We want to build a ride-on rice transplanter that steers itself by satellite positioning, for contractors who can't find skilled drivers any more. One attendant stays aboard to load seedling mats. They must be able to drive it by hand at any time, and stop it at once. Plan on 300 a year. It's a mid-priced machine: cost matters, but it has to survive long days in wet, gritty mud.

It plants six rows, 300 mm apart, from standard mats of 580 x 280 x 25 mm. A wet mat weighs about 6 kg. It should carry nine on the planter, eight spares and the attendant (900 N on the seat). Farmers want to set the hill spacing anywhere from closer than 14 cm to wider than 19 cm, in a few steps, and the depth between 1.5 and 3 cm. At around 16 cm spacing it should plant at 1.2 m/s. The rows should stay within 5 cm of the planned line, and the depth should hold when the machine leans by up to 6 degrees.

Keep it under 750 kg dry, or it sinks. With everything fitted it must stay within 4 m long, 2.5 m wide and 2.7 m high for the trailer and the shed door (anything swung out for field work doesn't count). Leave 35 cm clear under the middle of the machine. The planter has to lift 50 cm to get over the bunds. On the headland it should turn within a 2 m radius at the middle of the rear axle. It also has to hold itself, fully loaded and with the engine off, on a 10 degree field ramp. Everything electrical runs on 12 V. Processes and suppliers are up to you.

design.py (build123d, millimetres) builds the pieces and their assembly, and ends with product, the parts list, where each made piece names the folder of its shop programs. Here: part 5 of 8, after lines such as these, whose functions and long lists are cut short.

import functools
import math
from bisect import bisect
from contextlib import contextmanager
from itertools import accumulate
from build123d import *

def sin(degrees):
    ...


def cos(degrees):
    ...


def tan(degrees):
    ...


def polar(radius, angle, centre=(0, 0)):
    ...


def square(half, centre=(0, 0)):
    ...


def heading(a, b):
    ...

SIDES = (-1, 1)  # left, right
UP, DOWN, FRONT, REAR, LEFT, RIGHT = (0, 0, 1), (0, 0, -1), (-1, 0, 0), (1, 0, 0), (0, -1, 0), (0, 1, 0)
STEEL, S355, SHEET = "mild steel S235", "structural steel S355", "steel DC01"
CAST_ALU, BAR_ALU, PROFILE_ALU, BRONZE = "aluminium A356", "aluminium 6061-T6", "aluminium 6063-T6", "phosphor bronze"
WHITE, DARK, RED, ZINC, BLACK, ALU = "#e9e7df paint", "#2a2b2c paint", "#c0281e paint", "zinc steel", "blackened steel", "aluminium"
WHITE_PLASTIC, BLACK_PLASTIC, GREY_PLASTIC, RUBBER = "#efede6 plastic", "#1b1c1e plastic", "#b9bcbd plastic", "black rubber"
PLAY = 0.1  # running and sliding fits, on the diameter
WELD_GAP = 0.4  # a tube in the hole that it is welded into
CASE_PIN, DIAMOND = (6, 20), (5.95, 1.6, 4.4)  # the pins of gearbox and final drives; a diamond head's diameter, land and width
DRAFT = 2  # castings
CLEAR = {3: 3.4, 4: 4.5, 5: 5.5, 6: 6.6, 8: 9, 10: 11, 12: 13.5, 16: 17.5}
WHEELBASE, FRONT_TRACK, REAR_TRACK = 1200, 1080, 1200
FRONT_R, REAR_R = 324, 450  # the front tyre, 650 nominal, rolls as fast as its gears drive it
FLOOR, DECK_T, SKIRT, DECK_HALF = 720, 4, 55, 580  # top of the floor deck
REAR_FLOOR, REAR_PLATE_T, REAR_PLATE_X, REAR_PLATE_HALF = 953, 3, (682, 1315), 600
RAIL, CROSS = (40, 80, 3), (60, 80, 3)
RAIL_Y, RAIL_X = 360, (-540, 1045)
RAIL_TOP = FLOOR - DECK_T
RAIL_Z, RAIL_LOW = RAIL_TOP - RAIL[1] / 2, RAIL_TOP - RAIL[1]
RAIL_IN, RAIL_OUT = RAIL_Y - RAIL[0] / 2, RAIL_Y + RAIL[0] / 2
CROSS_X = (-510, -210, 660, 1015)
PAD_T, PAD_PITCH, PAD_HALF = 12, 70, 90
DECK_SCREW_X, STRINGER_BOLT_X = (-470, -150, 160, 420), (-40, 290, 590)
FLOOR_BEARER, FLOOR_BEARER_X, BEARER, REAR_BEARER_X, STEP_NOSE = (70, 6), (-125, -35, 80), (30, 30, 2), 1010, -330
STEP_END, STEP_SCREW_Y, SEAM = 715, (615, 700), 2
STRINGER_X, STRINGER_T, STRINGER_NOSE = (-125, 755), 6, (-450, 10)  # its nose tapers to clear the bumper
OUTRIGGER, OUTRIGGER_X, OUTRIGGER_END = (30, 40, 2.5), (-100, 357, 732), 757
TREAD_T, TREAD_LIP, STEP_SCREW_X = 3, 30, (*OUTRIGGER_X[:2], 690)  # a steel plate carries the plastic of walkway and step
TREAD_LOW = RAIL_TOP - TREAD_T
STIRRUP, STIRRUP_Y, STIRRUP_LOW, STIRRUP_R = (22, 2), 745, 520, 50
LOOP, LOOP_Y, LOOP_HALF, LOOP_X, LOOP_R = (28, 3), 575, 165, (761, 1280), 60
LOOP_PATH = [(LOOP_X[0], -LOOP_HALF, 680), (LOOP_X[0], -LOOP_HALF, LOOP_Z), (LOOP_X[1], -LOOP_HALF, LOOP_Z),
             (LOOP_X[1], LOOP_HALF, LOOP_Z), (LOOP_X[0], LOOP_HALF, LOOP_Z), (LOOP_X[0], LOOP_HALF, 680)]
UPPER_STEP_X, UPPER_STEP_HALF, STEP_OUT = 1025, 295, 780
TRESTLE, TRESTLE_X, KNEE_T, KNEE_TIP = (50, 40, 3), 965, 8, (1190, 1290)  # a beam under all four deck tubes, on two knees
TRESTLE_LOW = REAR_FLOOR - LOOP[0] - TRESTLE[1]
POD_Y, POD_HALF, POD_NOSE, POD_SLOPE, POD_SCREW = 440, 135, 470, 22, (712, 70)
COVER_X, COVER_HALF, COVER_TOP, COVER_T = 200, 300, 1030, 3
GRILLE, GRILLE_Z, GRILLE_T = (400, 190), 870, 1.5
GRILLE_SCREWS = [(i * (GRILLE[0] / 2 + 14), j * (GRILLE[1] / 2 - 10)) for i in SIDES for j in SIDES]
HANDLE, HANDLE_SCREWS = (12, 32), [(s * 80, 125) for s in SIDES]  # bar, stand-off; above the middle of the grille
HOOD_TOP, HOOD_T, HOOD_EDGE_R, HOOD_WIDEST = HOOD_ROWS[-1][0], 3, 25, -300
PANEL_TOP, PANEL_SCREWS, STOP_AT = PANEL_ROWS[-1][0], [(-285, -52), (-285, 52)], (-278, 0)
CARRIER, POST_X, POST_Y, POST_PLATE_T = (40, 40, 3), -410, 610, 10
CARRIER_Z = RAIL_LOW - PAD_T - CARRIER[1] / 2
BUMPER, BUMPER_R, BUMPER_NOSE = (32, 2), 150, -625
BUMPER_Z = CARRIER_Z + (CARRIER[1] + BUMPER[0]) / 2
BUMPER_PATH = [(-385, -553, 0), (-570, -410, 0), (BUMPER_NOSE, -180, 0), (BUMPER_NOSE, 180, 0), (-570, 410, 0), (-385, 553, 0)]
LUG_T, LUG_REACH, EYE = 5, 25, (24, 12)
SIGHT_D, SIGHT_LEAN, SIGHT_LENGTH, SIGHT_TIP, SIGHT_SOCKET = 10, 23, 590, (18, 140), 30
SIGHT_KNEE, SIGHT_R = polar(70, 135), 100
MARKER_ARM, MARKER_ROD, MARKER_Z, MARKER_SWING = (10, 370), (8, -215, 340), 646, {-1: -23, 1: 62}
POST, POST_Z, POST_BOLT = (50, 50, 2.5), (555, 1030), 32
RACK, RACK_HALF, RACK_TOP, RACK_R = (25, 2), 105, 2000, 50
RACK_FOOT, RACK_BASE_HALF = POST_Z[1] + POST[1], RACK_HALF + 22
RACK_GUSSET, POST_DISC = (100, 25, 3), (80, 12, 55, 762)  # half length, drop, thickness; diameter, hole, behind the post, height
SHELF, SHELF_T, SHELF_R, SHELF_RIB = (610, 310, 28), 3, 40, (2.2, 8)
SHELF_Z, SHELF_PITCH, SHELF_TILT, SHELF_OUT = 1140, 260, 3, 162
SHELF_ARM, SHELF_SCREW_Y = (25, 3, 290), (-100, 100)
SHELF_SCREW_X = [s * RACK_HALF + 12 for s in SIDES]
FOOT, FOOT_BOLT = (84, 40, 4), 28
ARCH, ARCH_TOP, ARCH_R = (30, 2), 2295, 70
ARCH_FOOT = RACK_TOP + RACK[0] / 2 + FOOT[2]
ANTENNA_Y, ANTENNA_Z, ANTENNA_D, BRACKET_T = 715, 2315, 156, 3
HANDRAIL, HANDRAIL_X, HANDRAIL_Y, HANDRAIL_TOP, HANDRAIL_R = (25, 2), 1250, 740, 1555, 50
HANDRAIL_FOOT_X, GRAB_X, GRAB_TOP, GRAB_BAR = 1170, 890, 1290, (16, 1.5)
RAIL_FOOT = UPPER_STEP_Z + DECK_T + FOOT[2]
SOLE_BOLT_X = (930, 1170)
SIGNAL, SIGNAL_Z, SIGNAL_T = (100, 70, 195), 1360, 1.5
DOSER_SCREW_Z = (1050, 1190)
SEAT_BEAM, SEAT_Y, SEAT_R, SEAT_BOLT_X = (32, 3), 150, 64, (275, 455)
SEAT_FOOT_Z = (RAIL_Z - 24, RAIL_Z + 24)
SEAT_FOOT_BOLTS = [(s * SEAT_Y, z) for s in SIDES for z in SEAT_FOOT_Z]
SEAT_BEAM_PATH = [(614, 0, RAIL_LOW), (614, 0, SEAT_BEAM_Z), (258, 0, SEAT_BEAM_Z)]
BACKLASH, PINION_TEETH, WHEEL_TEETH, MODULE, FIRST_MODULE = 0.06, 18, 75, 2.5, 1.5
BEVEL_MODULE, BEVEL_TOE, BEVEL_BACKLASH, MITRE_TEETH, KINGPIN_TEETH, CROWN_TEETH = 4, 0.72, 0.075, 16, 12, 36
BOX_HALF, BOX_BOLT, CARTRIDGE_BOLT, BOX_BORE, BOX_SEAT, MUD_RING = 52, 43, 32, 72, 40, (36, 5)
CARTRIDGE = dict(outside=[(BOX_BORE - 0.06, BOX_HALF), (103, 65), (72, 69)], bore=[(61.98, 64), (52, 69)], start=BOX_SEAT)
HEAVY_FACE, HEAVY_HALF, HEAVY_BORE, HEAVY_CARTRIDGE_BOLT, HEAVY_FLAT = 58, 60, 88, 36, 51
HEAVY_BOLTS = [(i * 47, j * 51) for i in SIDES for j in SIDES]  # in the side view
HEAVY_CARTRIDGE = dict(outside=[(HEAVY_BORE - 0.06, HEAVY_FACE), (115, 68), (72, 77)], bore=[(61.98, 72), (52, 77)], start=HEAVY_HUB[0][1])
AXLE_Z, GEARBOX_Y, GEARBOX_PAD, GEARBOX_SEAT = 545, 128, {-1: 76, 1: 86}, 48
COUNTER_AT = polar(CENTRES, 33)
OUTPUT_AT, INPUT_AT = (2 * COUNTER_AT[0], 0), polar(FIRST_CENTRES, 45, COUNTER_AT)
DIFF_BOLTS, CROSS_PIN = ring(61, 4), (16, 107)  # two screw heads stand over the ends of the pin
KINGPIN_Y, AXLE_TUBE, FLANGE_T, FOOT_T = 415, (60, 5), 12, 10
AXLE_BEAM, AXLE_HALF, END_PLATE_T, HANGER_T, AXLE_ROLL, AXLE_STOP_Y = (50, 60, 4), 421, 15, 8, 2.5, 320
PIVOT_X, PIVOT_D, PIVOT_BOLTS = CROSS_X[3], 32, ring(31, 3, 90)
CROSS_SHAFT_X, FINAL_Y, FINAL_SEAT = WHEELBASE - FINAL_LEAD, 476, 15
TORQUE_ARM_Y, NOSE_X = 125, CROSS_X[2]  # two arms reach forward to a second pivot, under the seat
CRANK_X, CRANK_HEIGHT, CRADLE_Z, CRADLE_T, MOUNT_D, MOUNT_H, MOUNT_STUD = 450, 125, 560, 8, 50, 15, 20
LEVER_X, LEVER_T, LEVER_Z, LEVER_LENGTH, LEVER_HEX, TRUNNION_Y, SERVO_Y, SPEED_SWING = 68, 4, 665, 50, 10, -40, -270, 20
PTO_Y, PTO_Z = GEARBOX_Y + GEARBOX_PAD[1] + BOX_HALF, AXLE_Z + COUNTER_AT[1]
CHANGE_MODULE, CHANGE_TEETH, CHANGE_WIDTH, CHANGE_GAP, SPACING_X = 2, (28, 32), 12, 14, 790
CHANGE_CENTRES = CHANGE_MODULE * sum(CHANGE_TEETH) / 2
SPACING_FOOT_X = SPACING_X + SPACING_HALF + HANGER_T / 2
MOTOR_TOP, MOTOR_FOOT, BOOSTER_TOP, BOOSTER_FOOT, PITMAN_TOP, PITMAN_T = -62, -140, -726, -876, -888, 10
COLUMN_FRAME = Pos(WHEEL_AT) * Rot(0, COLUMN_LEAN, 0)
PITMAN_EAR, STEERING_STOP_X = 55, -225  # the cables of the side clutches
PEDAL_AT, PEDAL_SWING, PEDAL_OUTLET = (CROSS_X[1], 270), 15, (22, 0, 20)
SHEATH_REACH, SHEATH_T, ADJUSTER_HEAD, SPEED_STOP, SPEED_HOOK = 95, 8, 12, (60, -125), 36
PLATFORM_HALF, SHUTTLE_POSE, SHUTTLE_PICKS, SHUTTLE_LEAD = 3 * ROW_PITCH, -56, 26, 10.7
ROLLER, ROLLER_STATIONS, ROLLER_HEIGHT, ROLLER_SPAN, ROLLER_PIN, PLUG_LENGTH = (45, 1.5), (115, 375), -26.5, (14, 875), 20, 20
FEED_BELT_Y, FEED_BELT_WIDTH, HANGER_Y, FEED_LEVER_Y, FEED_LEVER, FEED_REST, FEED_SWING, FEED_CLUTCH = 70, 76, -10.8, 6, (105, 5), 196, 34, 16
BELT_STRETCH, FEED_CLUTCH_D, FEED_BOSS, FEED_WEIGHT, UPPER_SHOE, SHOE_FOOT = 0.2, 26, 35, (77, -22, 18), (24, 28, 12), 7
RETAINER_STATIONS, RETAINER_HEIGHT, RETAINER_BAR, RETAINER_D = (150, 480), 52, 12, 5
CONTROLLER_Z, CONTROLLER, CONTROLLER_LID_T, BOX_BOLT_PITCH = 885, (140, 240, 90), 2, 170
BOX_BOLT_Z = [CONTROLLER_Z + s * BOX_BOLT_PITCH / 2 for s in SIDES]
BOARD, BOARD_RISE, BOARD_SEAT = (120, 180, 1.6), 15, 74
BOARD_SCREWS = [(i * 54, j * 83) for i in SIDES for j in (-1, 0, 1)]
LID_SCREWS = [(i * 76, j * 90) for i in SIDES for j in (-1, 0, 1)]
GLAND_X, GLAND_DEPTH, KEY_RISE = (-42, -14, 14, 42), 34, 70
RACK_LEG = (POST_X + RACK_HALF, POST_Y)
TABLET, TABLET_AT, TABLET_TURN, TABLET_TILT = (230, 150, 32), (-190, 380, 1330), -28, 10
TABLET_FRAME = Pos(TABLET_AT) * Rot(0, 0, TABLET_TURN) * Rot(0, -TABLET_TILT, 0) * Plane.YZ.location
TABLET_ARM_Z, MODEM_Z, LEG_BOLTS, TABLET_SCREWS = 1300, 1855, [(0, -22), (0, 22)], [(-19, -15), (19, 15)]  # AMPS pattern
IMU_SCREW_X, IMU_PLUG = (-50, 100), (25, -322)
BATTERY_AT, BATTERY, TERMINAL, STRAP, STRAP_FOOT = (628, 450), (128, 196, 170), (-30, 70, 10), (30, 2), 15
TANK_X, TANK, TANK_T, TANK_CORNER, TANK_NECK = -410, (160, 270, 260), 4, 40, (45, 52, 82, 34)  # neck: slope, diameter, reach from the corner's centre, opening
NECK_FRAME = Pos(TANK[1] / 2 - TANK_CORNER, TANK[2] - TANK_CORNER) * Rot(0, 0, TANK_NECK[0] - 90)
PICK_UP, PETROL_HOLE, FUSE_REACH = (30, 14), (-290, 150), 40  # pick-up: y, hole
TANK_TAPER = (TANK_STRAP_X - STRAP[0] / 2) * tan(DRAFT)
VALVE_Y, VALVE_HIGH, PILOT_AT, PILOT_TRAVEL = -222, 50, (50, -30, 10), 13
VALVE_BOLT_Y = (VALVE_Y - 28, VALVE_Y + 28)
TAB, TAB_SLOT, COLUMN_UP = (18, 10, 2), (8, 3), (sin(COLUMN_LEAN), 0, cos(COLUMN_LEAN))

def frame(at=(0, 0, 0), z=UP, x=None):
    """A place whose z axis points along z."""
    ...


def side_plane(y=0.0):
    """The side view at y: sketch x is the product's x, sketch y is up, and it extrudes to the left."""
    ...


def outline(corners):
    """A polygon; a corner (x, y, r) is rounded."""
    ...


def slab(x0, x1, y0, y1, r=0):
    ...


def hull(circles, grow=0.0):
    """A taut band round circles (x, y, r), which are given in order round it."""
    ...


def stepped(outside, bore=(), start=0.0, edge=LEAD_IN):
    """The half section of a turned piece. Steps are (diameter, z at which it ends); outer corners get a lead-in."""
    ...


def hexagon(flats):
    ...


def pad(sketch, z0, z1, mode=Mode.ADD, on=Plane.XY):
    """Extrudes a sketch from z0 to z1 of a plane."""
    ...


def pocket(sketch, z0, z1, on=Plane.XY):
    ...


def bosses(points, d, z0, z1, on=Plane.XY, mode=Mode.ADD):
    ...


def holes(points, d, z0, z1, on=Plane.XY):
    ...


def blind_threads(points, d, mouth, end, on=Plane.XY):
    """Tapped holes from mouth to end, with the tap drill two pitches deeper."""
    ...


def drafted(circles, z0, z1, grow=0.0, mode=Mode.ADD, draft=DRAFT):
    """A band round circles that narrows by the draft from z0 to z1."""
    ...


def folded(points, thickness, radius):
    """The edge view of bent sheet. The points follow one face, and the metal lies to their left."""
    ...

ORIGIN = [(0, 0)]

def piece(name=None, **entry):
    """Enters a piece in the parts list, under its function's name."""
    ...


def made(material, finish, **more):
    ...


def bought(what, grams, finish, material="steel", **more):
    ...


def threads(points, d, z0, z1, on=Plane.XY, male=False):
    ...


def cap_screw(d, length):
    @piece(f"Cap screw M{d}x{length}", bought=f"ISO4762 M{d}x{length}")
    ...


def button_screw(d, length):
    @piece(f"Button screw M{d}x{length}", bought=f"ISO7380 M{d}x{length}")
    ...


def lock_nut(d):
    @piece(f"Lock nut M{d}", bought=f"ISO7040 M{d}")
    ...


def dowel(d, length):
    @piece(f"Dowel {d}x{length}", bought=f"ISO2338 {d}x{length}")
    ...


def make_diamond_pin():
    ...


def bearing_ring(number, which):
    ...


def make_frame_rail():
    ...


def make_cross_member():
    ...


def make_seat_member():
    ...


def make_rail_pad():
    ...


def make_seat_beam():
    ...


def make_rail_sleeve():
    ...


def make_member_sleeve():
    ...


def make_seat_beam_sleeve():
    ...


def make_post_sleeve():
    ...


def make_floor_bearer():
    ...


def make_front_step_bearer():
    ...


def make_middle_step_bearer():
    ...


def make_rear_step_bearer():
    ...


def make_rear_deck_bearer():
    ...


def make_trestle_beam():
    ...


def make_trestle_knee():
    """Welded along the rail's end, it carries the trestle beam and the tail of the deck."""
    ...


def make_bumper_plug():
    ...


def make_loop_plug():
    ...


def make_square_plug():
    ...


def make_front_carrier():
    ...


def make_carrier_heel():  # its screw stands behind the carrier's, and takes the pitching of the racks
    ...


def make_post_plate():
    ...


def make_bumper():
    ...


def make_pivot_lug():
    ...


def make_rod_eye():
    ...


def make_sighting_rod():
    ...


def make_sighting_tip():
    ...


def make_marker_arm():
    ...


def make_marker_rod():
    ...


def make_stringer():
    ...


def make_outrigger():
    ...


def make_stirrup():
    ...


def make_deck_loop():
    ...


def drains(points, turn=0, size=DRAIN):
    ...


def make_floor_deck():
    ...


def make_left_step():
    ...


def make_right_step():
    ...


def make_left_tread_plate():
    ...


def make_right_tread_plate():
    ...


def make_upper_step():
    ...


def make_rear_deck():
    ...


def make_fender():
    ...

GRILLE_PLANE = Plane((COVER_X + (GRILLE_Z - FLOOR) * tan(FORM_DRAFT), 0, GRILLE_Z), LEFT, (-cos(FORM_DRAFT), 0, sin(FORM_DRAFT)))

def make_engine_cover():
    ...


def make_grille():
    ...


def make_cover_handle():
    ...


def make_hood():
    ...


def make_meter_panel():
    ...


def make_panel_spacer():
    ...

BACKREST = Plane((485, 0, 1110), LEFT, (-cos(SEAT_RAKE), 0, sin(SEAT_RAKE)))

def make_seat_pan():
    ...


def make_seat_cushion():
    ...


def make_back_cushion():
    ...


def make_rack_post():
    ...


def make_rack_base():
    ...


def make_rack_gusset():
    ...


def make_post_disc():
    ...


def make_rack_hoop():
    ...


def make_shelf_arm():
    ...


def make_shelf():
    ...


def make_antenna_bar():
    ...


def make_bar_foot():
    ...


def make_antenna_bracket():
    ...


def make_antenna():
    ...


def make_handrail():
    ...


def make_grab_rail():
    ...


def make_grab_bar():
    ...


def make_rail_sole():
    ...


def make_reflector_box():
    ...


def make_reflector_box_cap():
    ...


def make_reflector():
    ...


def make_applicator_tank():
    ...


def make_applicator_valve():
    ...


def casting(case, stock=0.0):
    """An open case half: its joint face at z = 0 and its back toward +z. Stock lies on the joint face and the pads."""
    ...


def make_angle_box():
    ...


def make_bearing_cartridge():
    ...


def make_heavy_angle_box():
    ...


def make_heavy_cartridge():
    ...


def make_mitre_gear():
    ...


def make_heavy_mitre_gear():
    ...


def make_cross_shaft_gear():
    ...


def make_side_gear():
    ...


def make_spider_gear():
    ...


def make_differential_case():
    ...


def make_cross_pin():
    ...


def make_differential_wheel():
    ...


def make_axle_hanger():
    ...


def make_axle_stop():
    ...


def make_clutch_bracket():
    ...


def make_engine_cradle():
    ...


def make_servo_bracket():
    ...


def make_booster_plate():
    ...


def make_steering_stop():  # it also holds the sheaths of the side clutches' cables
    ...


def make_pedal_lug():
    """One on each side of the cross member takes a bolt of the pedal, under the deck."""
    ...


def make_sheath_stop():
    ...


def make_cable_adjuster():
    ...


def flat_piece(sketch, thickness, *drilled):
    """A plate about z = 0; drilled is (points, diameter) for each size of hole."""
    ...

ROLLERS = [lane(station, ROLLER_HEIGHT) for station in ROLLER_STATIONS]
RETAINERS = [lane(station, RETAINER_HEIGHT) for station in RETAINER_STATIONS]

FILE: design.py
@bought("flanged bronze bush 20x23x11.5", 14, "brass", BRONZE)
def make_roller_bush():
    with BuildPart() as part:
        revolve(stepped([(30, 1.5), (23, 11.5)], [(ROLLER_PIN + PLAY, 11.5)]), Axis.Z)
    return part.part


@bought("cleated rubber conveyor belt 76 x 640, open, with hook lacing and a pin", 200, RUBBER, "rubber NR")
def make_feed_belt():  # laid round both rollers, stretched by 3 % and pinned shut
    span, r = math.dist(*ROLLERS), ROLLER[0] / 2
    with BuildPart() as part:
        with BuildSketch():
            add(hull([(0, 0, r + 3), (span, 0, r + 3)]))
            with Locations((span / 2, 0)), GridLocations(24, 0, 11, 1):
                Rectangle(4, 2 * r + 14)
            add(hull([(0, 0, r), (span, 0, r)], -BELT_STRETCH), mode=Mode.SUBTRACT)
        extrude(amount=FEED_BELT_WIDTH / 2, both=True)
    return part.part


@bought("drawn-cup one-way clutch HF2016", 20, "steel")
def make_feed_clutch():
    half = FEED_CLUTCH / 2 - PLAY
    with BuildPart() as part:
        revolve(stepped([(FEED_CLUTCH_D + 0.02, half)], [(ROLLER_PIN + 0.04, half)], -half), Axis.Z)
    return part.part


@bought("bearing steel pin 20 h6 x 70, hardened to 60 HRC and ground", 172, "steel")
def make_clutch_pin():
    with BuildPart() as part:
        revolve(stepped([(ROLLER_PIN, 70)]), Axis.Z)
    return part.part


@made(S355, ZINC)
def make_feed_lever_boss():  # it backs the clutch's cup over its whole width
    half = FEED_CLUTCH / 2 - PLAY
    with BuildPart() as part:
        revolve(stepped([(FEED_BOSS, half)], [(FEED_CLUTCH_D, half)], -half), Axis.Z)
    return part.part


@made(S355, ZINC)
def make_feed_lever():
    with BuildPart() as part:
        flat_piece(hull([(0, 0, 7), (FEED_LEVER[0], 0, 7), FEED_WEIGHT]), FEED_LEVER[1])  # it falls back by its weight
        flat_piece(hull([(0, 0, 22)]), FEED_LEVER[1], (ORIGIN, FEED_BOSS + WELD_GAP))
    return part.part


@made(STEEL, WHITE)
def make_retainer_bar():
    with BuildPart() as part:
        bosses(ORIGIN, RETAINER_BAR, -PLATFORM_HALF, PLATFORM_HALF)
        for s in SIDES:
            blind_threads(ORIGIN, 6, s * PLATFORM_HALF, s * (PLATFORM_HALF - 15))
    return part.part


@made(STEEL, WHITE)
def make_retaining_rod():
    with BuildPart() as part:
        bosses(ORIGIN, RETAINER_D, -100, math.dist(*RETAINERS) + 60)
    return part.part


# ---- Guidance kit
CONTROLLER_CASE = dict(plan=[(i * (CONTROLLER[0] / 2 - 12), j * (CONTROLLER[1] / 2 - 12), 12) for i, j in ((-1, -1), (1, -1), (1, 1), (-1, 1))],
                       wall=4, room=CONTROLLER[2] - 4, depth=CONTROLLER[2], lip=11, lip_t=7, top=CONTROLLER[2] + 3, fillet=2, boss_z=BOARD_SEAT,
                       pads=[[(0, z - CONTROLLER_Z, 14)] for z in BOX_BOLT_Z], bosses=[(x, y + BOARD_RISE, 4.5) for x, y in BOARD_SCREWS])
GLAND_PLANE = Plane((0, (GLAND_DEPTH - CONTROLLER_CASE["lip_t"]) * tan(DRAFT) - CONTROLLER[1] / 2, GLAND_DEPTH), REAR, (0, -cos(DRAFT), sin(DRAFT)))
KEY_PLANE = Plane((CONTROLLER[0] / 2 - (GLAND_DEPTH - CONTROLLER_CASE["lip_t"]) * tan(DRAFT), KEY_RISE, GLAND_DEPTH), RIGHT, (cos(DRAFT), 0, sin(DRAFT)))


@made(CAST_ALU, "#b9bfc6 paint")
def make_controller_case():
    case = CONTROLLER_CASE
    with BuildPart() as part:
        add(casting(case))
        holes(LID_SCREWS, 4, 0, case["lip_t"])
        holes([circles[0] for circles in case["pads"]], 6, case["room"], case["top"])
        blind_threads(case["bosses"], 3, BOARD_SEAT, BOARD_SEAT + 8)
        holes([(x, 0) for x in GLAND_X], 16, -10, 1, GLAND_PLANE)
        holes(ORIGIN, 22.5, -10, 1, KEY_PLANE)  # IEC 60947-5-1 D22
    return part.part


@made("aluminium 5052-H32", "#b9bfc6 paint")
def make_controller_lid():
    with BuildPart() as part:
        pad(hull(CONTROLLER_CASE["plan"], CONTROLLER_CASE["lip"]), 0, CONTROLLER_LID_T)
        holes(LID_SCREWS, CLEAR[4], 0, CONTROLLER_LID_T)
    return part.part


@made("rubber EPDM", RUBBER)
def make_controller_gasket():
    with BuildPart() as part:
        pad(hull(CONTROLLER_CASE["plan"], CONTROLLER_CASE["lip"]), 0, 1)
        pocket(hull(CONTROLLER_CASE["plan"], -CONTROLLER_CASE["wall"]), 0, 1)
        holes(LID_SCREWS, CLEAR[4], 0, 1)
    return part.part


@made("FR4", "green paint")
def make_controller_board():
    with BuildPart() as part:
        pad(slab(-BOARD[0] / 2, BOARD[0] / 2, -BOARD[1] / 2, BOARD[1] / 2), 0, BOARD[2])
        holes(BOARD_SCREWS, 3.2, 0, BOARD[2])
    return part.part


def cable_gland(seal):
    with BuildPart() as part:
        revolve(stepped([(16, 0), (15.2, 5.5), (21.2, 21), (17, 25)], start=-8, edge=0), Axis.Z)
        pad(hexagon(19), 0, 3.5)
        holes(ORIGIN, 11, -8, 8)
        holes(ORIGIN, seal, 8, 25)
    return part.part


@piece(bought="GLAND M16", finish=BLACK_PLASTIC)
def make_harness_gland():
    return cable_gland(10.3)


@piece(bought="GLAND M16", finish=BLACK_PLASTIC)
def make_cable_gland():
    return cable_gland(6.2)


@bought("two-antenna RTK GNSS receiver 12 V 4 W with CAN", 750, "#8b8e90 paint", BAR_ALU)
def make_receiver():
    with BuildPart() as part:
        pad(slab(-55, 55, -70, 70, 8), 0, 48)
        pad(slab(-20, 20, -96, 96, 8), 0, 3)
        holes([(0, z - CONTROLLER_Z) for z in BOX_BOLT_Z], CLEAR[6], 0, 3)
    return part.part


@bought("8 inch rugged tablet 12 V 15 W with CAN", 1100, BLACK_PLASTIC, "PC-ABS", threads=threads(TABLET_SCREWS, 4, 0, 8))
def make_tablet():
    w, h, deep = TABLET
    with BuildPart() as part:
        pad(slab(-w / 2, w / 2, -h / 2, h / 2, 16), 0, deep)
        fillet(part.edges().filter_by(Plane.XY), 6)
        pocket(slab(-88, 88, -55, 55, 3), deep - 1.5, deep)
        holes(TABLET_SCREWS, 4, 0, 8)
    return part.part


def on_rack_leg(z):
    """The inner side of the right rack's rear leg."""
    return side_plane(RACK_LEG[1] - RACK[0] / 2).location * Pos(RACK_LEG[0], z)


def leg_plate():
    pad(slab(-14, 14, -32, 32, 8), 0, 10)
    holes(LEG_BOLTS, 6, 0, 10)


@bought("double ball-socket tablet arm with wing knob", 480, BLACK_PLASTIC, CAST_ALU, threads=threads(LEG_BOLTS, 6, 0, 10))
def make_tablet_arm():
    back = Plane(on_rack_leg(TABLET_ARM_Z).inverse() * TABLET_FRAME)
    near, far = Vector(0, 0, 42), back.from_local_coords((0, 0, -42))
    arm, reach = Plane(frame(tuple(near), tuple(far - near))), (far - near).length
    with BuildPart() as part:
        leg_plate()
        bosses(ORIGIN, 14, 6, 42)
        pad(slab(-17, 17, -21, 21, 8), -14, reach + 14, on=arm)
        pad(slab(-5, 5, 21, 34), reach / 2 - 5, reach / 2 + 5, on=arm)
        pad(slab(-4, 4, 34, 52), reach / 2 - 30, reach / 2 + 30, on=arm)
        bosses(ORIGIN, 14, -42, -2, back)
        bosses(ORIGIN, 62, -2, 0, back)
        holes(TABLET_SCREWS, CLEAR[4], -2, 0, back)
    return part.part


MODEM_AT = (72, 12)


@bought("4G correction modem 12 V 3 W in a tube housing, with its bracket", 380, "#e3c5c3 plastic", "ASA", threads=threads(LEG_BOLTS, 6, 0, 10))
def make_modem():
    with BuildPart() as part:
        leg_plate()
        pad(slab(0, MODEM_AT[0], -4, 12), 0, 6)
        with Locations(Pos(MODEM_AT[0], 0, MODEM_AT[1]) * Rot(-90, 0, 0)):
            add(revolve(Plane.XZ * outline([(0, -10), (14, -10), (30, 50, 20), (30, 175, 10), (0, 175)]), Axis.Z, mode=Mode.PRIVATE))
    return part.part


@bought("inertial unit 12 V 1 W with CAN", 900, "#cfd1d0 paint", BAR_ALU)
def make_inertial_unit():
    front, rear = IMU_SCREW_X
    with BuildPart() as part:
        pad(slab(front + 10, rear - 10, -55, 55, 8), 0, 80)
        fillet(part.faces().sort_by(Axis.Z)[-1].edges(), 4)
        pad(slab(front - 9, rear + 9, -20, 20, 6), 0, 3)
        pocket(slab(front, rear, -60, 60) - slab(front + 12, rear - 12, -53, 53, 6), 26, 29)  # the seam of its lid
        pocket(drains([(rear - 55, 64)], size=(60, 12)), 49, 56, Plane.XZ)  # a finger grip
        holes([(x, 0) for x in IMU_SCREW_X], CLEAR[5], 0, 3)
    return part.part


@bought("latching emergency stop button D22, 1 NC 10 A, with its clip-on contact block", 70, "#a8231d plastic", "PA6")
def make_stop_button():
    with BuildPart() as part:
        revolve(Plane.XZ * outline([(0, -50), (11, -50), (11, -HOOD_T - 4), (11.7, -HOOD_T), (11, -HOOD_T), (11, 0), (30, 0), (30, 3), (16, 3), (16, 32), (30, 34), (30, 58, 16), (0, 58)]), Axis.Z)
    return part.part


@bought("sealed key switch D22, 1 NO 10 A, with its clip-on contact block", 60, BLACK_PLASTIC, "PA6")
def make_key_switch():
    wall = CONTROLLER_CASE["wall"] + 0.3
    with BuildPart() as part:
        revolve(Plane.XZ * outline([(0, -50), (11, -50), (11, -wall - 4), (11.7, -wall), (11, -wall), (11, 0), (15, 0), (14, 12), (0, 12)]), Axis.Z)
        pad(hull([(0, 12, 4), (0, 26, 11)]), -1, 1, on=Plane.XZ)
    return part.part


# ---- Battery, tank and lift valve
TERMINALS = [(TERMINAL[0], s * TERMINAL[1]) for s in SIDES]


@bought("lead-acid battery 12 V 35 Ah", 10000, BLACK_PLASTIC, "PP", threads=threads(TERMINALS, 6, BATTERY[2] + TERMINAL[2], BATTERY[2] - 2))
def make_battery():
    deep, wide, high = BATTERY
    with BuildPart() as part:
        pad(slab(-deep / 2, deep / 2, -wide / 2, wide / 2, 8), 0, high)
        fillet(part.faces().sort_by(Axis.Z)[-1].edges(), 4)
        bosses(TERMINALS, 16, high, high + TERMINAL[2])
        holes(TERMINALS, 6, high - 2, high + TERMINAL[2])
    return part.part


@bought("battery terminal fuse holder with 25 A fuse and insulated M6 outlet", 60, "#c0281e plastic", "PA6-GF30", threads=threads([(FUSE_REACH, 0)], 6, 14, 2))
def make_main_fuse():
    with BuildPart() as part:
        pad(hull([(0, 0, 8), (FUSE_REACH, 0, 8)]), 0, 2)
        pad(slab(FUSE_REACH - 12, FUSE_REACH + 12, -12, 12, 3), -TERMINAL[2], 14)
        holes(ORIGIN, CLEAR[6], 0, 2)
        holes([(FUSE_REACH, 0)], 6, 2, 14)
    return part.part


def strap(span, high):
    half, toe = span / 2, span / 2 + STRAP_FOOT + 10
    line = [(toe, 0), (half, 0), (half, high)]
    with BuildPart() as part:
        pad(folded([(-x, z) for x, z in line] + line[::-1], STRAP[1], 3), -STRAP[0] / 2, STRAP[0] / 2, on=Plane.XZ)
        holes([(s * (half + STRAP_FOOT), 0) for s in SIDES], CLEAR[6], 0, STRAP[1])
    return part.part


@made(STEEL, ZINC)
def make_battery_strap():
    return strap(BATTERY[0], BATTERY[2])


@made(STEEL, ZINC)
def make_tank_strap():
    return strap(TANK[1] - 2 * TANK_TAPER, TANK[2] - TANK_TAPER)


def fuel_tank_form(inset):
    """Parted at z = 0; y is up. The neck leans out to the window in the hood."""
    deep, wide, high = TANK
    plan = [(i * (wide / 2 - TANK_CORNER), high / 2 + j * (high / 2 - TANK_CORNER), TANK_CORNER) for i, j in ((-1, -1), (1, -1), (1, 1), (-1, 1))]
    with BuildPart(mode=Mode.PRIVATE) as part:
        drafted(plan, 0, deep / 2 - inset, -inset)
        fillet(part.faces().sort_by(Axis.Z)[-1].edges(), 32 - inset)
        mirror(about=Plane.XY)
        r, top, foot = TANK_NECK[1] / 2 - inset, TANK_NECK[2] - inset, TANK_CORNER + 4 - inset * tan(15)
        neck = outline([(0, foot - 32), (r + 32 * tan(30), foot - 32), (r, foot), (r, top, 7 - inset), (0, top)])
        revolve(NECK_FRAME * Rot(0, 90, 0) * neck, Axis.Y.located(NECK_FRAME))
    return part.part


@made("HDPE", "#d8d4c4 plastic")
def make_fuel_tank():
    with BuildPart() as part:
        add(fuel_tank_form(0))
        add(fuel_tank_form(TANK_T), mode=Mode.SUBTRACT)
        holes(ORIGIN, TANK_NECK[3], -TANK_NECK[2], 10 - TANK_NECK[2], Plane(NECK_FRAME * Plane.XZ.location))
        holes([(PICK_UP[0], 0)], PICK_UP[1], -TANK[2], 10 - TANK[2], Plane.XZ)
    return part.part


@bought("vented push-in filler cap 34", 45, BLACK_PLASTIC, "rubber NBR")
def make_filler_cap():
    with BuildPart() as part:
        revolve(stepped([(TANK_NECK[3], 0), (62, 16)], start=-14, edge=1), Axis.Z)
        pad(slab(-25, 25, -4, 4, 2), 16, 28)
    return part.part


@bought("fuel pick-up with strainer, in a 14 mm tank grommet", 25, BLACK_PLASTIC, "rubber NBR")
def make_fuel_pickup():
    with BuildPart() as part:
        revolve(stepped([(6, -8), (PICK_UP[1], 0), (22, 16)], start=10 - TANK[2], edge=1), Axis.Z)
    return part.part


VALVE = "4/3 solenoid lift valve 12 V 24 W with load-holding check, cable override and float pilot"


@bought(VALVE, 1900, "#77797a paint")
def make_lift_valve():
    x, y, z = PILOT_AT
    with BuildPart() as part:
        pad(slab(-28, 28, -38, 38, 3), 0, VALVE_HIGH)
        bosses([(0, 26)], 40, -80, 80, Plane.YZ)
        pad(slab(-12, 12, -12, 12), VALVE_HIGH, VALVE_HIGH + 32)
        holes([(0, y - VALVE_Y) for y in VALVE_BOLT_Y], CLEAR[6], 0, VALVE_HIGH)
        bosses([(y, z)], 16, 28, 80, Plane.YZ)
        holes([(y, z)], 10 + PLAY, x - 10 - PILOT_TRAVEL, x + 10 + PILOT_TRAVEL, Plane.YZ)
        holes([(y, z)], 3.2, x, 80, Plane.YZ)
    return part.part


@bought(VALVE, 12, "steel")
def make_float_pilot():
    with BuildPart() as part:
        bosses(ORIGIN, 10, -10, 10, Plane.YZ)
    return part.part


@made(SHEET, DARK)
def make_tie_tab():
    wide, high, thickness = TAB
    with BuildPart() as part:
        flat_piece(outline([(-wide / 2, 0), (wide / 2, 0), (wide / 2, high, 3), (-wide / 2, high, 3)]), thickness)
        pocket(drains([(0, high / 2)], size=TAB_SLOT), -thickness, thickness)
    return part.part


# ============================== Assembly, in the order of the line
PLACES, WHERE, AXES = {}, {}, {}
BODIES = {"chassis": []}
JOINS, JOINTS, STOPS, LOOPS, COUPLES, FOLLOWERS, SPRINGS, DRIVES, TOOLS, CABLES, HARNESSES, ORDER = ([] for _ in range(12))
FRAMES, BENCHES = [Location()], [ORDER]


def point(*at):
    """A point of the sub-assembly in hand, in the product's frame."""
    return list((FRAMES[-1] * Pos(*at)).position)


def axis_of(place, way=UP):
    return (place * Pos(*way)).position - place.position


def direction(way):
    return list(axis_of(FRAMES[-1], way))


@contextmanager
def within(place):
    FRAMES.append(FRAMES[-1] * place)
    yield
    FRAMES.pop()


@contextmanager
def group(name, way=UP, travel=300, path=None):
    """What is put inside is built on a bench, then fitted as one."""
    BENCHES.append([])
    yield
    steps = BENCHES.pop()
    BENCHES[-1].append({"group": name, "steps": steps})
    step(["@" + name], {"path": [direction(move) for move in path]} if path else {"from": direction(way), "travel": travel})


def step(names, way_in):
    first = not any("put" in earlier for earlier in BENCHES[-1])
    BENCHES[-1].append({"put": names, **({} if first else way_in)})


def copy_of(make, place, body="chassis", **joins):
    """Places one copy; joins are given as weld=[copies], press=copy and so on."""
    places = PLACES.setdefault(make, [])
    places.append(FRAMES[-1] * place)
    name = f"{make.piece}-{len(places)}"
    WHERE[name] = places[-1]
    BODIES.setdefault(body, []).append(name)
    JOINS.extend([name, other, how] for how, others in joins.items() for other in ([others] if isinstance(others, str) else others))
    return name


def put(make, place, body="chassis", way=1, travel=80, **joins):
    """Places a copy and fits it. It comes from way: a direction, 1 or -1 along its own z, or a word for what is laid in place."""
    name = copy_of(make, place, body, **joins)
    if isinstance(way, str):
        step([name], {"in_place": way})
    else:
        step([name], {"from": list(axis_of(WHERE[name]) * way) if way in SIDES else direction(way), "travel": travel})
    return name


def fasten(make, place, points, body="chassis", travel=None, reach=None, **joins):
    """Like screws, nuts or pins at points of one face, in one step; in a tight spot each has its own way there, reach."""
    names = [copy_of(make, place * Pos(*p), body, **joins) for p in points]
    way, travel = axis_of(WHERE[names[0]]), travel or round(make().bounding_box().size.Z) + 5
    for name, move in zip(names, reach or ()):
        step([name], {"path": [list(way * travel), *map(direction, move if isinstance(move, list) else [move])]})
    if not reach:
        step(names, {"from": list(way), "travel": travel})
    return names


def fit_bearing(number, place, turning, fixed, way=1, travel=60, shaft=(), housing=()):
    """Both rings of a bearing; gives (inner, outer)."""
    rings = [copy_of(bearing_ring(number, "inner"), place, turning, press=shaft), copy_of(bearing_ring(number, "outer"), place, fixed, press=housing)]
    step(rings, {"from": list(axis_of(WHERE[rings[0]]) * way), "travel": travel})
    return rings


def fit_sleeved_bearing(make, place, seat, turning, fixed, half):
    """The bearing is pressed on to its sleeve at the bench, and then into the case half by its outer ring."""
    with group(f"{turning} bearing of {half}", tuple(-axis_of(place)), 80):
        sleeve = put(make, place, turning)
        fit_bearing("6906", place * Pos(0, 0, seat), turning, fixed, shaft=sleeve, housing=half)


def joint(name, on, at=(0, 0, 0), axis=UP, kind="hinge", **more):
    """A joint that moves the body of the same name."""
    AXES[name] = Vector(direction(axis))
    JOINTS.append({"name": name, "type": kind, "on": on, "moves": name, "at": point(*at), "axis": direction(axis), **more})


def angle_on(place, way):
    return math.degrees(math.atan2(way.dot(axis_of(place, RIGHT)), way.dot(axis_of(place, REAR))))


def keyed(place, like):
    """The place, turned about its axis until its hexagon or keyway lines up with that of another copy."""
    return place * Rot(0, 0, angle_on(FRAMES[-1] * place, axis_of(WHERE[like], REAR)))


def meshed(place, teeth, mate, mate_teeth):
    """The place, turned about its axis until its teeth stand in the gaps of its mate."""
    own, other = FRAMES[-1] * place, WHERE[mate]
    bevel = abs(axis_of(own).dot(axis_of(other))) < 0.5
    to_mate, to_own = (axis_of(other), axis_of(own)) if bevel else (other.position - own.position, own.position - other.position)
    sense = math.copysign(1, axis_of(own).cross(to_mate).dot(axis_of(other).cross(to_own)))
    turn = angle_on(own, to_mate) - (180 + sense * angle_on(other, to_own) * mate_teeth) / teeth
    return place * Rot(0, 0, turn % (360 / teeth))


def couple(follows, drive, gear, driver, ratio):
    """Two gears in mesh; ratio is the driver's teeth over the follower's."""
    own, other = axis_of(WHERE[gear]), axis_of(WHERE[driver])
    sense = AXES[follows].dot(own) * AXES[drive].dot(other) if abs(own.dot(other)) < 0.5 else AXES[follows].dot(AXES[drive])
    COUPLES.append({"follows": follows, "drive": drive, "ratio": -round(sense) * ratio, "between": [gear, driver]})


def hand(side):
    return "left" if side < 0 else "right"


def copies(make):
    return [place * make() for place in PLACES[make]]


FLIP = Rot(180, 0, 0)


def bolt_through(d, length, place, points, grip, body="chassis", reach=None):
    """Screws with lock nuts under them."""
    fasten(cap_screw(d, length), place, points, body)
    fasten(lock_nut(d), place * Pos(0, 0, -grip) * FLIP, [(x, -y) for x, y in points], body, length - grip + 2, reach)


def pin_the_joint(place, points, body, half):
    """A dowel places the other half of a case; a diamond pin, its lands square to the line between them, keeps it from turning."""
    fasten(dowel(*CASE_PIN), place * Pos(0, 0, -CASE_PIN[1] / 2), points[:1], body, press=half)
    fasten(make_diamond_pin, place * Pos(*points[1], -CASE_PIN[1] / 2) * Rot(0, 0, heading(*points)), ORIGIN, body, press=half)


def pin_positions(points, pin, zone):
    return {"features": [{"at": [*at, pin[1] / 4], "d": pin[0], "position": zone} for at in points]}


def facing(side):
    """Turns a piece drawn for the right side to the side given."""
    return Rot(0, 0, 90 - 90 * side)


def across(x, z, y=0):
    """A tube that lies across the machine, its height upright."""
    return frame((x, y, z), RIGHT, FRONT)


def plug_ends(make, tube, path, body="chassis"):
    """Shuts both ends of a tube that runs along path."""
    for end, before in (path[:2], path[:-3:-1]):
        put(make, local(tube) * frame(end, Vector(end) - Vector(before)), body, travel=20, press=tube)

def fit_main_frame():
    with group("main frame"):
        rails = [put(make_frame_rail, frame((0, s * RAIL_Y, RAIL_Z), REAR), way=UP) for s in SIDES]
        members = [put(make_seat_member if x == CROSS_X[2] else make_cross_member, across(x, RAIL_Z), way=UP, travel=100, weld=rails) for x in CROSS_X]
        fasten(make_member_sleeve, Plane.YZ.offset(CROSS_X[2]).location, SEAT_FOOT_BOLTS, weld=members[2])
        for s, rail in zip(SIDES, rails):
            for x in (POST_X, 0):
                put(make_rail_pad, Pos(x, s * RAIL_Y, RAIL_LOW), way=DOWN, weld=rail)
            fasten(make_rail_sleeve, frame((0, s * RAIL_Y, RAIL_Z - 8), (0, s, 0)), [(x, 0) for x in STRINGER_BOLT_X], weld=rail)
        for x in FLOOR_BEARER_X:
            put(make_floor_bearer, Pos(x, 0, RAIL_TOP), weld=rails)
        knees = [put(make_trestle_knee, lying((0, 0), s * (RAIL_OUT + KNEE_T / 2)), way=(0, s, 0), weld=rail) for s, rail in zip(SIDES, rails)]
        put(make_trestle_beam, across(TRESTLE_X, TRESTLE_LOW + TRESTLE[1] / 2), way=UP, weld=knees)
        weld_drive_brackets(rails, members)
        weld_tie_tabs([*rails, *members, last(make_engine_cradle)])
    for name in ("left", "right", "speed"):
        GEARS[name + " adjuster"] = put(make_cable_adjuster, WHERE[name + " stop"], travel=20)


def fit_seat_beams():
    for s in SIDES:
        with group(f"{hand(s)} seat beam", travel=400):
            beam = put(make_seat_beam, Pos(0, s * SEAT_Y, 0))
            fasten(make_seat_beam_sleeve, Plane.YZ.offset(SEAT_BEAM_PATH[0][0]).location, [(s * SEAT_Y, z) for z in SEAT_FOOT_Z], weld=beam)
    face = Plane.YZ.offset(CROSS_X[2] + CROSS[0] / 2).location
    bolt_through(10, 110, face, SEAT_FOOT_BOLTS, CROSS[0] + SEAT_BEAM[0], reach=[[(0, s * 130, 0), (0, 0, 400)] for s in SIDES for _ in SEAT_FOOT_Z])


def fit_front_carrier():
    with group("front carrier", DOWN):
        carrier = put(make_front_carrier, across(POST_X, CARRIER_Z))
        for s in SIDES:
            put(make_post_plate, frame((POST_X, s * (POST_Y - POST[0] / 2 - POST_PLATE_T), CARRIER_Z), (0, s, 0)), weld=carrier)
        fasten(make_rail_sleeve, Pos(POST_X, 0, CARRIER_Z), [(0, s * RAIL_Y) for s in SIDES], weld=carrier)
        for s in SIDES:
            heel = put(make_carrier_heel, Pos(POST_X, s * RAIL_Y, CARRIER_Z) * ALONG, weld=carrier)
            put(make_rail_sleeve, Pos(POST_X + PAD_PITCH, s * RAIL_Y, CARRIER_Z), weld=heel)
        bumper = put(make_bumper, Pos(0, 0, BUMPER_Z), weld=carrier)
        pivot = frame((BUMPER_NOSE - BUMPER[0] / 2 - LUG_REACH, 0, BUMPER_Z), LEFT)
        put(make_pivot_lug, pivot * Pos(0, 0, -EYE[1] / 2 - LUG_T) * Rot(0, 0, 180), way=FRONT, weld=bumper)
    fasten(cap_screw(10, 50), frame((POST_X, 0, CARRIER_Z - CARRIER[1] / 2), DOWN), [(x, s * RAIL_Y) for x in (0, PAD_PITCH) for s in SIDES])
    plug_ends(make_bumper_plug, bumper, BUMPER_PATH)
    with within(pivot):
        with group("sighting rod", travel=60):
            eye = put(make_rod_eye, Pos(0, 0, -EYE[1] / 2))
            rod = put(make_sighting_rod, Pos(), way=(-1, 1, 0), weld=eye)
            socket = polar(SIGHT_LENGTH - SIGHT_SOCKET, 90 + SIGHT_LEAN, SIGHT_KNEE)
            put(make_sighting_tip, frame((*socket, 0), (*polar(1, 90 + SIGHT_LEAN), 0)), press=rod)
        bolt_through(8, 35, Pos(0, 0, EYE[1] / 2), ORIGIN, EYE[1] + LUG_T)


def fit_step_frames():
    for s in SIDES:
        with group(f"{hand(s)} step frame", (0, s, 0), 450):
            stringer = put(make_stringer, side_plane(s * (RAIL_OUT + STRINGER_T / 2) + STRINGER_T / 2).location * Pos(0, RAIL_Z))
            arms = [put(make_outrigger, Pos(x, 0, TREAD_LOW - OUTRIGGER[1] / 2) * facing(s) * across(0, 0), weld=stringer) for x in OUTRIGGER_X]
            put(make_stirrup, Pos(0, s * STIRRUP_Y, 0), way=DOWN, weld=arms[1:])
            for bay, make in enumerate((make_front_step_bearer, make_middle_step_bearer, make_rear_step_bearer)):
                put(make, frame((0, s * (DECK_HALF + SEAM / 2), TREAD_LOW - BEARER[1] / 2), REAR), way=UP, weld=arms[max(bay - 1, 0):bay + 1])
            put(make_left_tread_plate if s < 0 else make_right_tread_plate, Pos(0, 0, TREAD_LOW), weld=[stringer, *arms, last(make_front_step_bearer)])
            loop = put(make_deck_loop, Pos(0, s * LOOP_Y, 0), way=REAR, weld=arms[2])
        plug_ends(make_loop_plug, loop, LOOP_PATH)
        bolt_through(10, 60, frame((0, s * (RAIL_OUT + STRINGER_T), RAIL_Z - 8), (0, s, 0)), [(x, 0) for x in STRINGER_BOLT_X], RAIL[0] + STRINGER_T)


def fit_floor():
    put(make_floor_deck, Pos(), travel=400)
    fasten(button_screw(5, 12), Pos(0, 0, FLOOR), [(x, s * RAIL_Y) for x in DECK_SCREW_X for s in SIDES])
    for s, make in zip(SIDES, (make_left_step, make_right_step)):
        put(make, Pos(), travel=300)
        fasten(button_screw(5, 12), Pos(0, 0, FLOOR), [(x, s * y) for x in STEP_SCREW_X for y in STEP_SCREW_Y])


def fit_racks():
    for s in SIDES:
        with within(Pos(POST_X, s * POST_Y, 0) * facing(s)):
            with group(f"{hand(s)} rack", RIGHT):
                post = put(make_rack_post, Pos())
                fasten(make_post_sleeve, frame((0, 0, CARRIER_Z), RIGHT), [(0, t * POST_BOLT) for t in SIDES], weld=post)
                base = put(make_rack_base, frame((0, 0, RACK_FOOT - POST[1] / 2), REAR), way=UP, weld=post)
                hoop = put(make_rack_hoop, Pos(), weld=base)
                put(make_rack_gusset, outward(1, 0, (POST[0] + RACK_GUSSET[2]) / 2, POST_Z[1]), weld=[post, base])
                if s < 0:
                    put(make_post_disc, outward(1, -POST_DISC[2], (POST[0] + LUG_T) / 2, POST_DISC[3]), weld=post)
                put(make_pivot_lug, Pos(0, POST[0] / 2 + LUG_REACH, MARKER_Z) * Rot(0, 0, 90), way=RIGHT, weld=post)
                tiers = [Pos(0, RACK[0] / 2, SHELF_Z + k * SHELF_PITCH) * Rot(SHELF_TILT, 0, 0) for k in range(4)]
                for tier in tiers:
                    for t in SIDES:
                        put(make_shelf_arm, tier * frame((t * RACK_HALF - SHELF_ARM[1] / 2, 0, 0), RIGHT), weld=hoop)
                plug_ends(make_square_plug, base, [(0, 0, t * RACK_BASE_HALF) for t in SIDES])
                for tier in tiers:
                    put(make_shelf, tier * Pos(0, SHELF_OUT, 0), way=tuple(axis_of(tier, RIGHT)), travel=330)
                    fasten(button_screw(5, 12), tier * Pos(0, SHELF_OUT, SHELF_T), [(x, y) for x in SHELF_SCREW_X for y in SHELF_SCREW_Y], travel=80, reach=[(0, 400, 0)] * 4)
            fasten(cap_screw(10, 60), frame((0, POST[0] / 2, CARRIER_Z), RIGHT), [(0, t * POST_BOLT) for t in SIDES])
        with within(Pos(POST_X, s * (POST_Y + POST[0] / 2 + LUG_REACH), MARKER_Z + LUG_T) * Rot(0, 0, MARKER_SWING[s])):
            with group(f"{hand(s)} side marker", (sin(abs(MARKER_SWING[s])), s * cos(MARKER_SWING[s]), 0)):
                eye = put(make_rod_eye, Pos())
                arm = put(make_marker_arm, frame((0, 0, EYE[1] / 2), REAR), weld=eye)
                put(make_marker_rod, Pos(MARKER_ARM[1] + 10 + MARKER_ROD[0] / 2, 0, EYE[1] / 2), way=REAR, weld=arm)
            bolt_through(8, 35, Pos(0, 0, EYE[1]), ORIGIN, EYE[1] + LUG_T)
    with within(Pos(POST_X, 0, 0)):
        with group("antenna bar"):
            bar = put(make_antenna_bar, Pos())
            for s in SIDES:
                put(make_bar_foot, Pos(0, s * POST_Y, ARCH_FOOT - FOOT[2]), way=DOWN, weld=bar)
                put(make_antenna_bracket, facing(s) * Pos(0, POST_Y + ARCH[0] / 2, ANTENNA_Z), way=(0, s, 0), weld=bar)
        bolt_through(6, 40, Pos(0, 0, ARCH_FOOT), [(t * FOOT_BOLT, s * POST_Y) for s in SIDES for t in SIDES], FOOT[2] + RACK[0])
        for s in SIDES:
            put(make_antenna, Pos(0, s * ANTENNA_Y, ANTENNA_Z))
            put(lock_nut(16), Pos(0, s * ANTENNA_Y, ANTENNA_Z - BRACKET_T) * FLIP)


def fit_covers():
    step([copy_of(make_hood, Pos())], {"path": [(-80, 0, 2), (0, 0, 800), (-700, 0, 0)]})
    put(make_filler_cap, WHERE[last(make_fuel_tank)] * NECK_FRAME * frame((0, TANK_NECK[2], 0), RIGHT), travel=40, press=last(make_fuel_tank))
    put(make_panel_spacer, Pos(*PANEL_SCREWS[0], HOOD_TOP))
    put(make_panel_spacer, Pos(*PANEL_SCREWS[1], HOOD_TOP))
    with group("meter panel", path=[(0, 0, 85), (-300, 0, 0)]):
        put(make_meter_panel, Pos())
        fit_stop_button()
    fasten(cap_screw(6, 90), Pos(0, 0, PANEL_TOP), PANEL_SCREWS)
    with group("engine cover", travel=400):
        put(make_engine_cover, Pos())
        put(make_grille, GRILLE_PLANE.location)
        bolt_through(6, 16, GRILLE_PLANE.offset(GRILLE_T).location, GRILLE_SCREWS, GRILLE_T + COVER_T)
        put(make_cover_handle, GRILLE_PLANE.location)
        fasten(cap_screw(6, 16), GRILLE_PLANE.offset(-COVER_T).location * FLIP, [(x, -y) for x, y in HANDLE_SCREWS])
    with group("rear deck", travel=400):
        deck = put(make_rear_deck, Pos(0, 0, REAR_FLOOR))
        put(make_rear_deck_bearer, across(REAR_BEARER_X, REAR_FLOOR - BEARER[1] / 2), way=DOWN, weld=deck)
        for s in SIDES:
            put(make_fender, Pos(0, s * POD_Y, 0), way=DOWN)
            bolt_through(6, 16, Pos(0, s * POD_Y, REAR_FLOOR + REAR_PLATE_T), [(POD_SCREW[0], t * POD_SCREW[1]) for t in SIDES], REAR_PLATE_T + COVER_T)
    bolts = [(x, s * (LOOP_Y - LOOP_HALF)) for x in SOLE_BOLT_X for s in SIDES]
    bolt_through(6, 40, Pos(0, 0, REAR_FLOOR + REAR_PLATE_T), bolts, REAR_PLATE_T + LOOP[0], reach=[(0, 0, -600) if x < TRESTLE_X else (400, 0, 0) for x, _ in bolts])
    put(make_seat_pan, Pos())
    fasten(cap_screw(6, 16), Pos(0, 0, COVER_TOP + 5), [(x, s * SEAT_Y) for x in SEAT_BOLT_X for s in SIDES])
    put(make_seat_cushion, Pos())
    put(make_back_cushion, Pos(), way=tuple(BACKREST.z_dir))


def fit_handrail():
    for s in SIDES:
        put(make_upper_step, Pos(UPPER_STEP_X, 0, 0) * facing(s))
    with group("handrail"):
        rail = put(make_handrail, Pos(HANDRAIL_X, 0, 0))
        boxes = {}
        for s in SIDES:
            with within(Pos(0, s * HANDRAIL_Y, 0)):
                sole = put(make_rail_sole, Pos(0, 0, RAIL_FOOT - FOOT[2]), way=DOWN, weld=rail)
                bar = put(make_grab_bar, frame((0, 0, GRAB_TOP - 60), REAR), way=FRONT, weld=rail)
                put(make_grab_rail, Pos(), way=FRONT, weld=[rail, sole, bar])
                place = Pos(HANDRAIL_X - SIGNAL[1] / 2, s * (HANDRAIL[0] + SIGNAL[0]) / 2, SIGNAL_Z)
                boxes[s] = put(make_reflector_box, place, way=(0, s, 0), weld=rail)
                put(make_reflector_box_cap, place * Pos(0, 0, SIGNAL[2]), weld=boxes[s])
    bolt_through(6, 50, Pos(0, 0, RAIL_FOOT), [(x, s * HANDRAIL_Y) for x in SOLE_BOLT_X for s in SIDES], FOOT[2] + DECK_T + REAR_PLATE_T + LOOP[0])
    for s in SIDES:
        put(make_reflector, frame((HANDRAIL_X, s * (HANDRAIL_Y + HANDRAIL[0] / 2 + SIGNAL[0]), SIGNAL_Z + 135), (0, s, 0)), glue=boxes[s])
    with within(Pos(GRAB_X - HANDRAIL[0] / 2, -HANDRAIL_Y, 0)):
        step([copy_of(make_applicator_tank, Pos()), copy_of(make_applicator_valve, Pos(-95, -64, 1000))], {"from": LEFT, "travel": 200})
        fasten(cap_screw(6, 35), Plane.YZ.offset(HANDRAIL[0]).location, [(0, z) for z in DOSER_SCREW_Z])


GEARS = {}
ALONG = frame(z=REAR)  # z to the rear, x to the right, y up
AHEAD = frame(z=FRONT, x=LEFT)  # z to the front, y up


def outward(side, x, y, z):
    """z points out of that side of the machine, and y is up."""
    return frame((x, y, z), (0, side, 0), (-side, 0, 0))


def last(make):
    return f"{make.piece}-{len(PLACES[make])}"


def fit_unit(parts, way, travel=150):
    """The parts of one bought unit, (make, place, body) each, go in together."""
    names = [copy_of(*part) for part in parts]
    step(names, {"from": direction(way), "travel": travel})
    return names


def local(name):
    return FRAMES[-1].inverse() * WHERE[name]


def weld_drive_brackets(rails, members):
    put(make_engine_cradle, Pos(CRANK_X, 0, 0), way=DOWN, weld=rails)
    put(make_booster_plate, COLUMN_FRAME * Pos(0, 0, BOOSTER_TOP), way=FRONT, weld=members[1])
    put(make_servo_bracket, Pos(LEVER_X, SERVO_Y, LEVER_Z) * ALONG, way=RIGHT, weld=rails[0])
    for x, member in zip((NOSE_X, PIVOT_X), members[2:]):
        for s, turn in zip(SIDES, (AHEAD, ALONG)):
            put(make_axle_hanger, Pos(x + s * CROSS[0] / 2, 0, AXLE_Z) * turn, way=DOWN, weld=member)
    put(make_rail_pad, Pos(SPACING_FOOT_X, RAIL_Y, RAIL_LOW), way=DOWN, weld=rails[1])
    stop = put(make_steering_stop, Pos(STEERING_STOP_X, 0, RAIL_LOW) * ALONG, way=DOWN, weld=members[1])
    for s in SIDES:
        WHERE[f"{hand(s)} stop"] = WHERE[stop] * Pos(s * PITMAN_EAR, -SHEATH_REACH)
        put(make_pedal_lug, Pos(*PEDAL_AT, RAIL_TOP) * facing(s), weld=members[1])
    WHERE["speed stop"] = outward(1, *SPEED_STOP, RAIL_TOP - FLOOR_BEARER[1] - SHEATH_REACH)
    put(make_sheath_stop, WHERE["speed stop"], way=DOWN, weld=last(make_floor_bearer))
    put(make_clutch_bracket, Pos(PIVOT_X - CROSS[0] / 2, PTO_Y, PTO_Z) * AHEAD, weld=members[3])
    for s in SIDES:
        put(make_axle_stop, Pos(PIVOT_X, s * AXLE_STOP_Y, AXLE_Z), way=DOWN, weld=members[3])
    weld_lift_brackets(members)


def time_the_drive():
    """Turns every shaft so that its teeth and hexagons fit its neighbours', starting from the differential."""
    def timed(name, place):
        WHERE[name] = place

    def in_gearbox(at):
        return outward(1, at[0], GEARBOX_Y, AXLE_Z + at[1])

    def mitre_pair(name, box, known, first):
        places = {"a": box * ALONG, "b": box}
        second = "b" if first == "a" else "a"
        timed(name + " box", box)
        timed(f"{name} {first}", keyed(places[first], known))
        timed(f"{name} {second}", meshed(places[second], MITRE_TEETH, f"{name} {first}", MITRE_TEETH))

    timed("differential", in_gearbox((0, 0)))
    timed("countershaft", meshed(in_gearbox(COUNTER_AT), PINION_TEETH, "differential", WHEEL_TEETH))
    timed("rear output", meshed(in_gearbox(OUTPUT_AT), WHEEL_TEETH, "countershaft", PINION_TEETH))
    timed("gearbox input", meshed(in_gearbox(INPUT_AT), PINION_TEETH, "countershaft", WHEEL_TEETH))
    mitre_pair("rear take-off", frame((OUTPUT_AT[0], 0, AXLE_Z), REAR, LEFT), "rear output", "a")
    mitre_pair("planter take-off", frame((COUNTER_AT[0], PTO_Y, PTO_Z), REAR, RIGHT), "countershaft", "a")
    timed("line gear", keyed(Pos(SPACING_X, PTO_Y, PTO_Z) * ALONG, "planter take-off b"))
    timed("lay shaft", meshed(Pos(SPACING_X, PTO_Y, PTO_Z - CHANGE_CENTRES) * ALONG, CHANGE_TEETH[1], "line gear", CHANGE_TEETH[0]))
    mitre_pair("rear axle", frame((CROSS_SHAFT_X, 0, AXLE_Z), FRONT, LEFT), "rear take-off b", "b")
    for s in SIDES:
        side = hand(s)
        mitre_pair(f"{side} kingpin", frame((0, s * KINGPIN_Y, AXLE_Z), DOWN, (0, s, 0)), "differential", "a")
        timed(f"{side} kingpin pinion", keyed(Pos(0, s * KINGPIN_Y, FRONT_R), f"{side} kingpin b"))
        timed(f"{side} crown", meshed(outward(-s, 0, s * KINGPIN_Y, FRONT_R), CROWN_TEETH, f"{side} kingpin pinion", KINGPIN_TEETH))
        timed(f"{side} final pinion", keyed(outward(s, CROSS_SHAFT_X, s * FINAL_Y, AXLE_Z), "rear axle a"))
        timed(f"{side} final gear", meshed(outward(s, WHEELBASE, s * FINAL_Y, REAR_R), WHEEL_TEETH, f"{side} final pinion", PINION_TEETH))


def build_angle_box(name, case, a, b, nose=None, heavy=False, through=False):
    """A box with its two mitre gears, which turn with the bodies a and b; through: the shaft of a slides through its gear."""
    box = local(name + " box")
    block, cartridge, gear, sizes, bolt = ((make_heavy_angle_box, make_heavy_cartridge, make_heavy_mitre_gear, HEAVY_CARTRIDGE, HEAVY_CARTRIDGE_BOLT) if heavy else
                                           (make_angle_box, make_bearing_cartridge, make_mitre_gear, CARTRIDGE, CARTRIDGE_BOLT))
    GEARS[name + " box"] = put(block, box, case)
    for end, body, face, make, wheel in (("a", a, box * ALONG, cartridge, make_cross_shaft_gear if through else gear), ("b", b, box, nose or cartridge, gear)):
        with group(f"{name} cartridge {end}", tuple(axis_of(face)), 80):
            holder = put(make, face, case)
            inner, _ = fit_bearing("3206", face * Pos(0, 0, sizes["start"]), body, case, -1, housing=holder)
            GEARS[f"{name} {end}"] = put(wheel, local(f"{name} {end}"), body, -1, press=inner)
        fasten(cap_screw(8, 25), face * Pos(0, 0, sizes["outside"][1][1]), square(bolt), case)


def bolt_angle_box(name, case, heavy):
    length, face, bolts = (130, HEAVY_FACE, [bolt[::-1] for bolt in HEAVY_BOLTS]) if heavy else (120, BOX_HALF, square(BOX_BOLT))
    fasten(cap_screw(8, length), local(name + " box") * ALONG * Pos(0, 0, face), bolts, case)


def build_differential(place, body):
    """Gives its case and its wheel."""
    case = put(make_differential_case, place, body)
    GEARS["left half shaft"] = put(make_side_gear, place * FLIP, "left half shaft", RIGHT, 120)
    for s, turn in zip(SIDES, (ALONG, AHEAD)):
        spider = "front spider" if s > 0 else "rear spider"
        joint(spider, body, tuple(place.position), REAR, range=[-0.7, 0.7], holds_by="load")
        joint(f"{hand(s)} half shaft", "chassis", tuple(place.position), RIGHT)
        GEARS["spider"] = put(make_spider_gear, meshed(place * turn, MITRE_TEETH, GEARS["left half shaft"], MITRE_TEETH), spider, RIGHT, 120)
    put(make_cross_pin, place * ALONG * Pos(0, 0, -CROSS_PIN[1] / 2), body, travel=130, press=case)
    GEARS["right half shaft"] = put(make_side_gear, place, "right half shaft")
    wheel = put(make_differential_wheel, place, body)
    fasten(cap_screw(8, 25), place * Pos(0, 0, 13) * FLIP, DIFF_BOLTS, body)
    return case, wheel
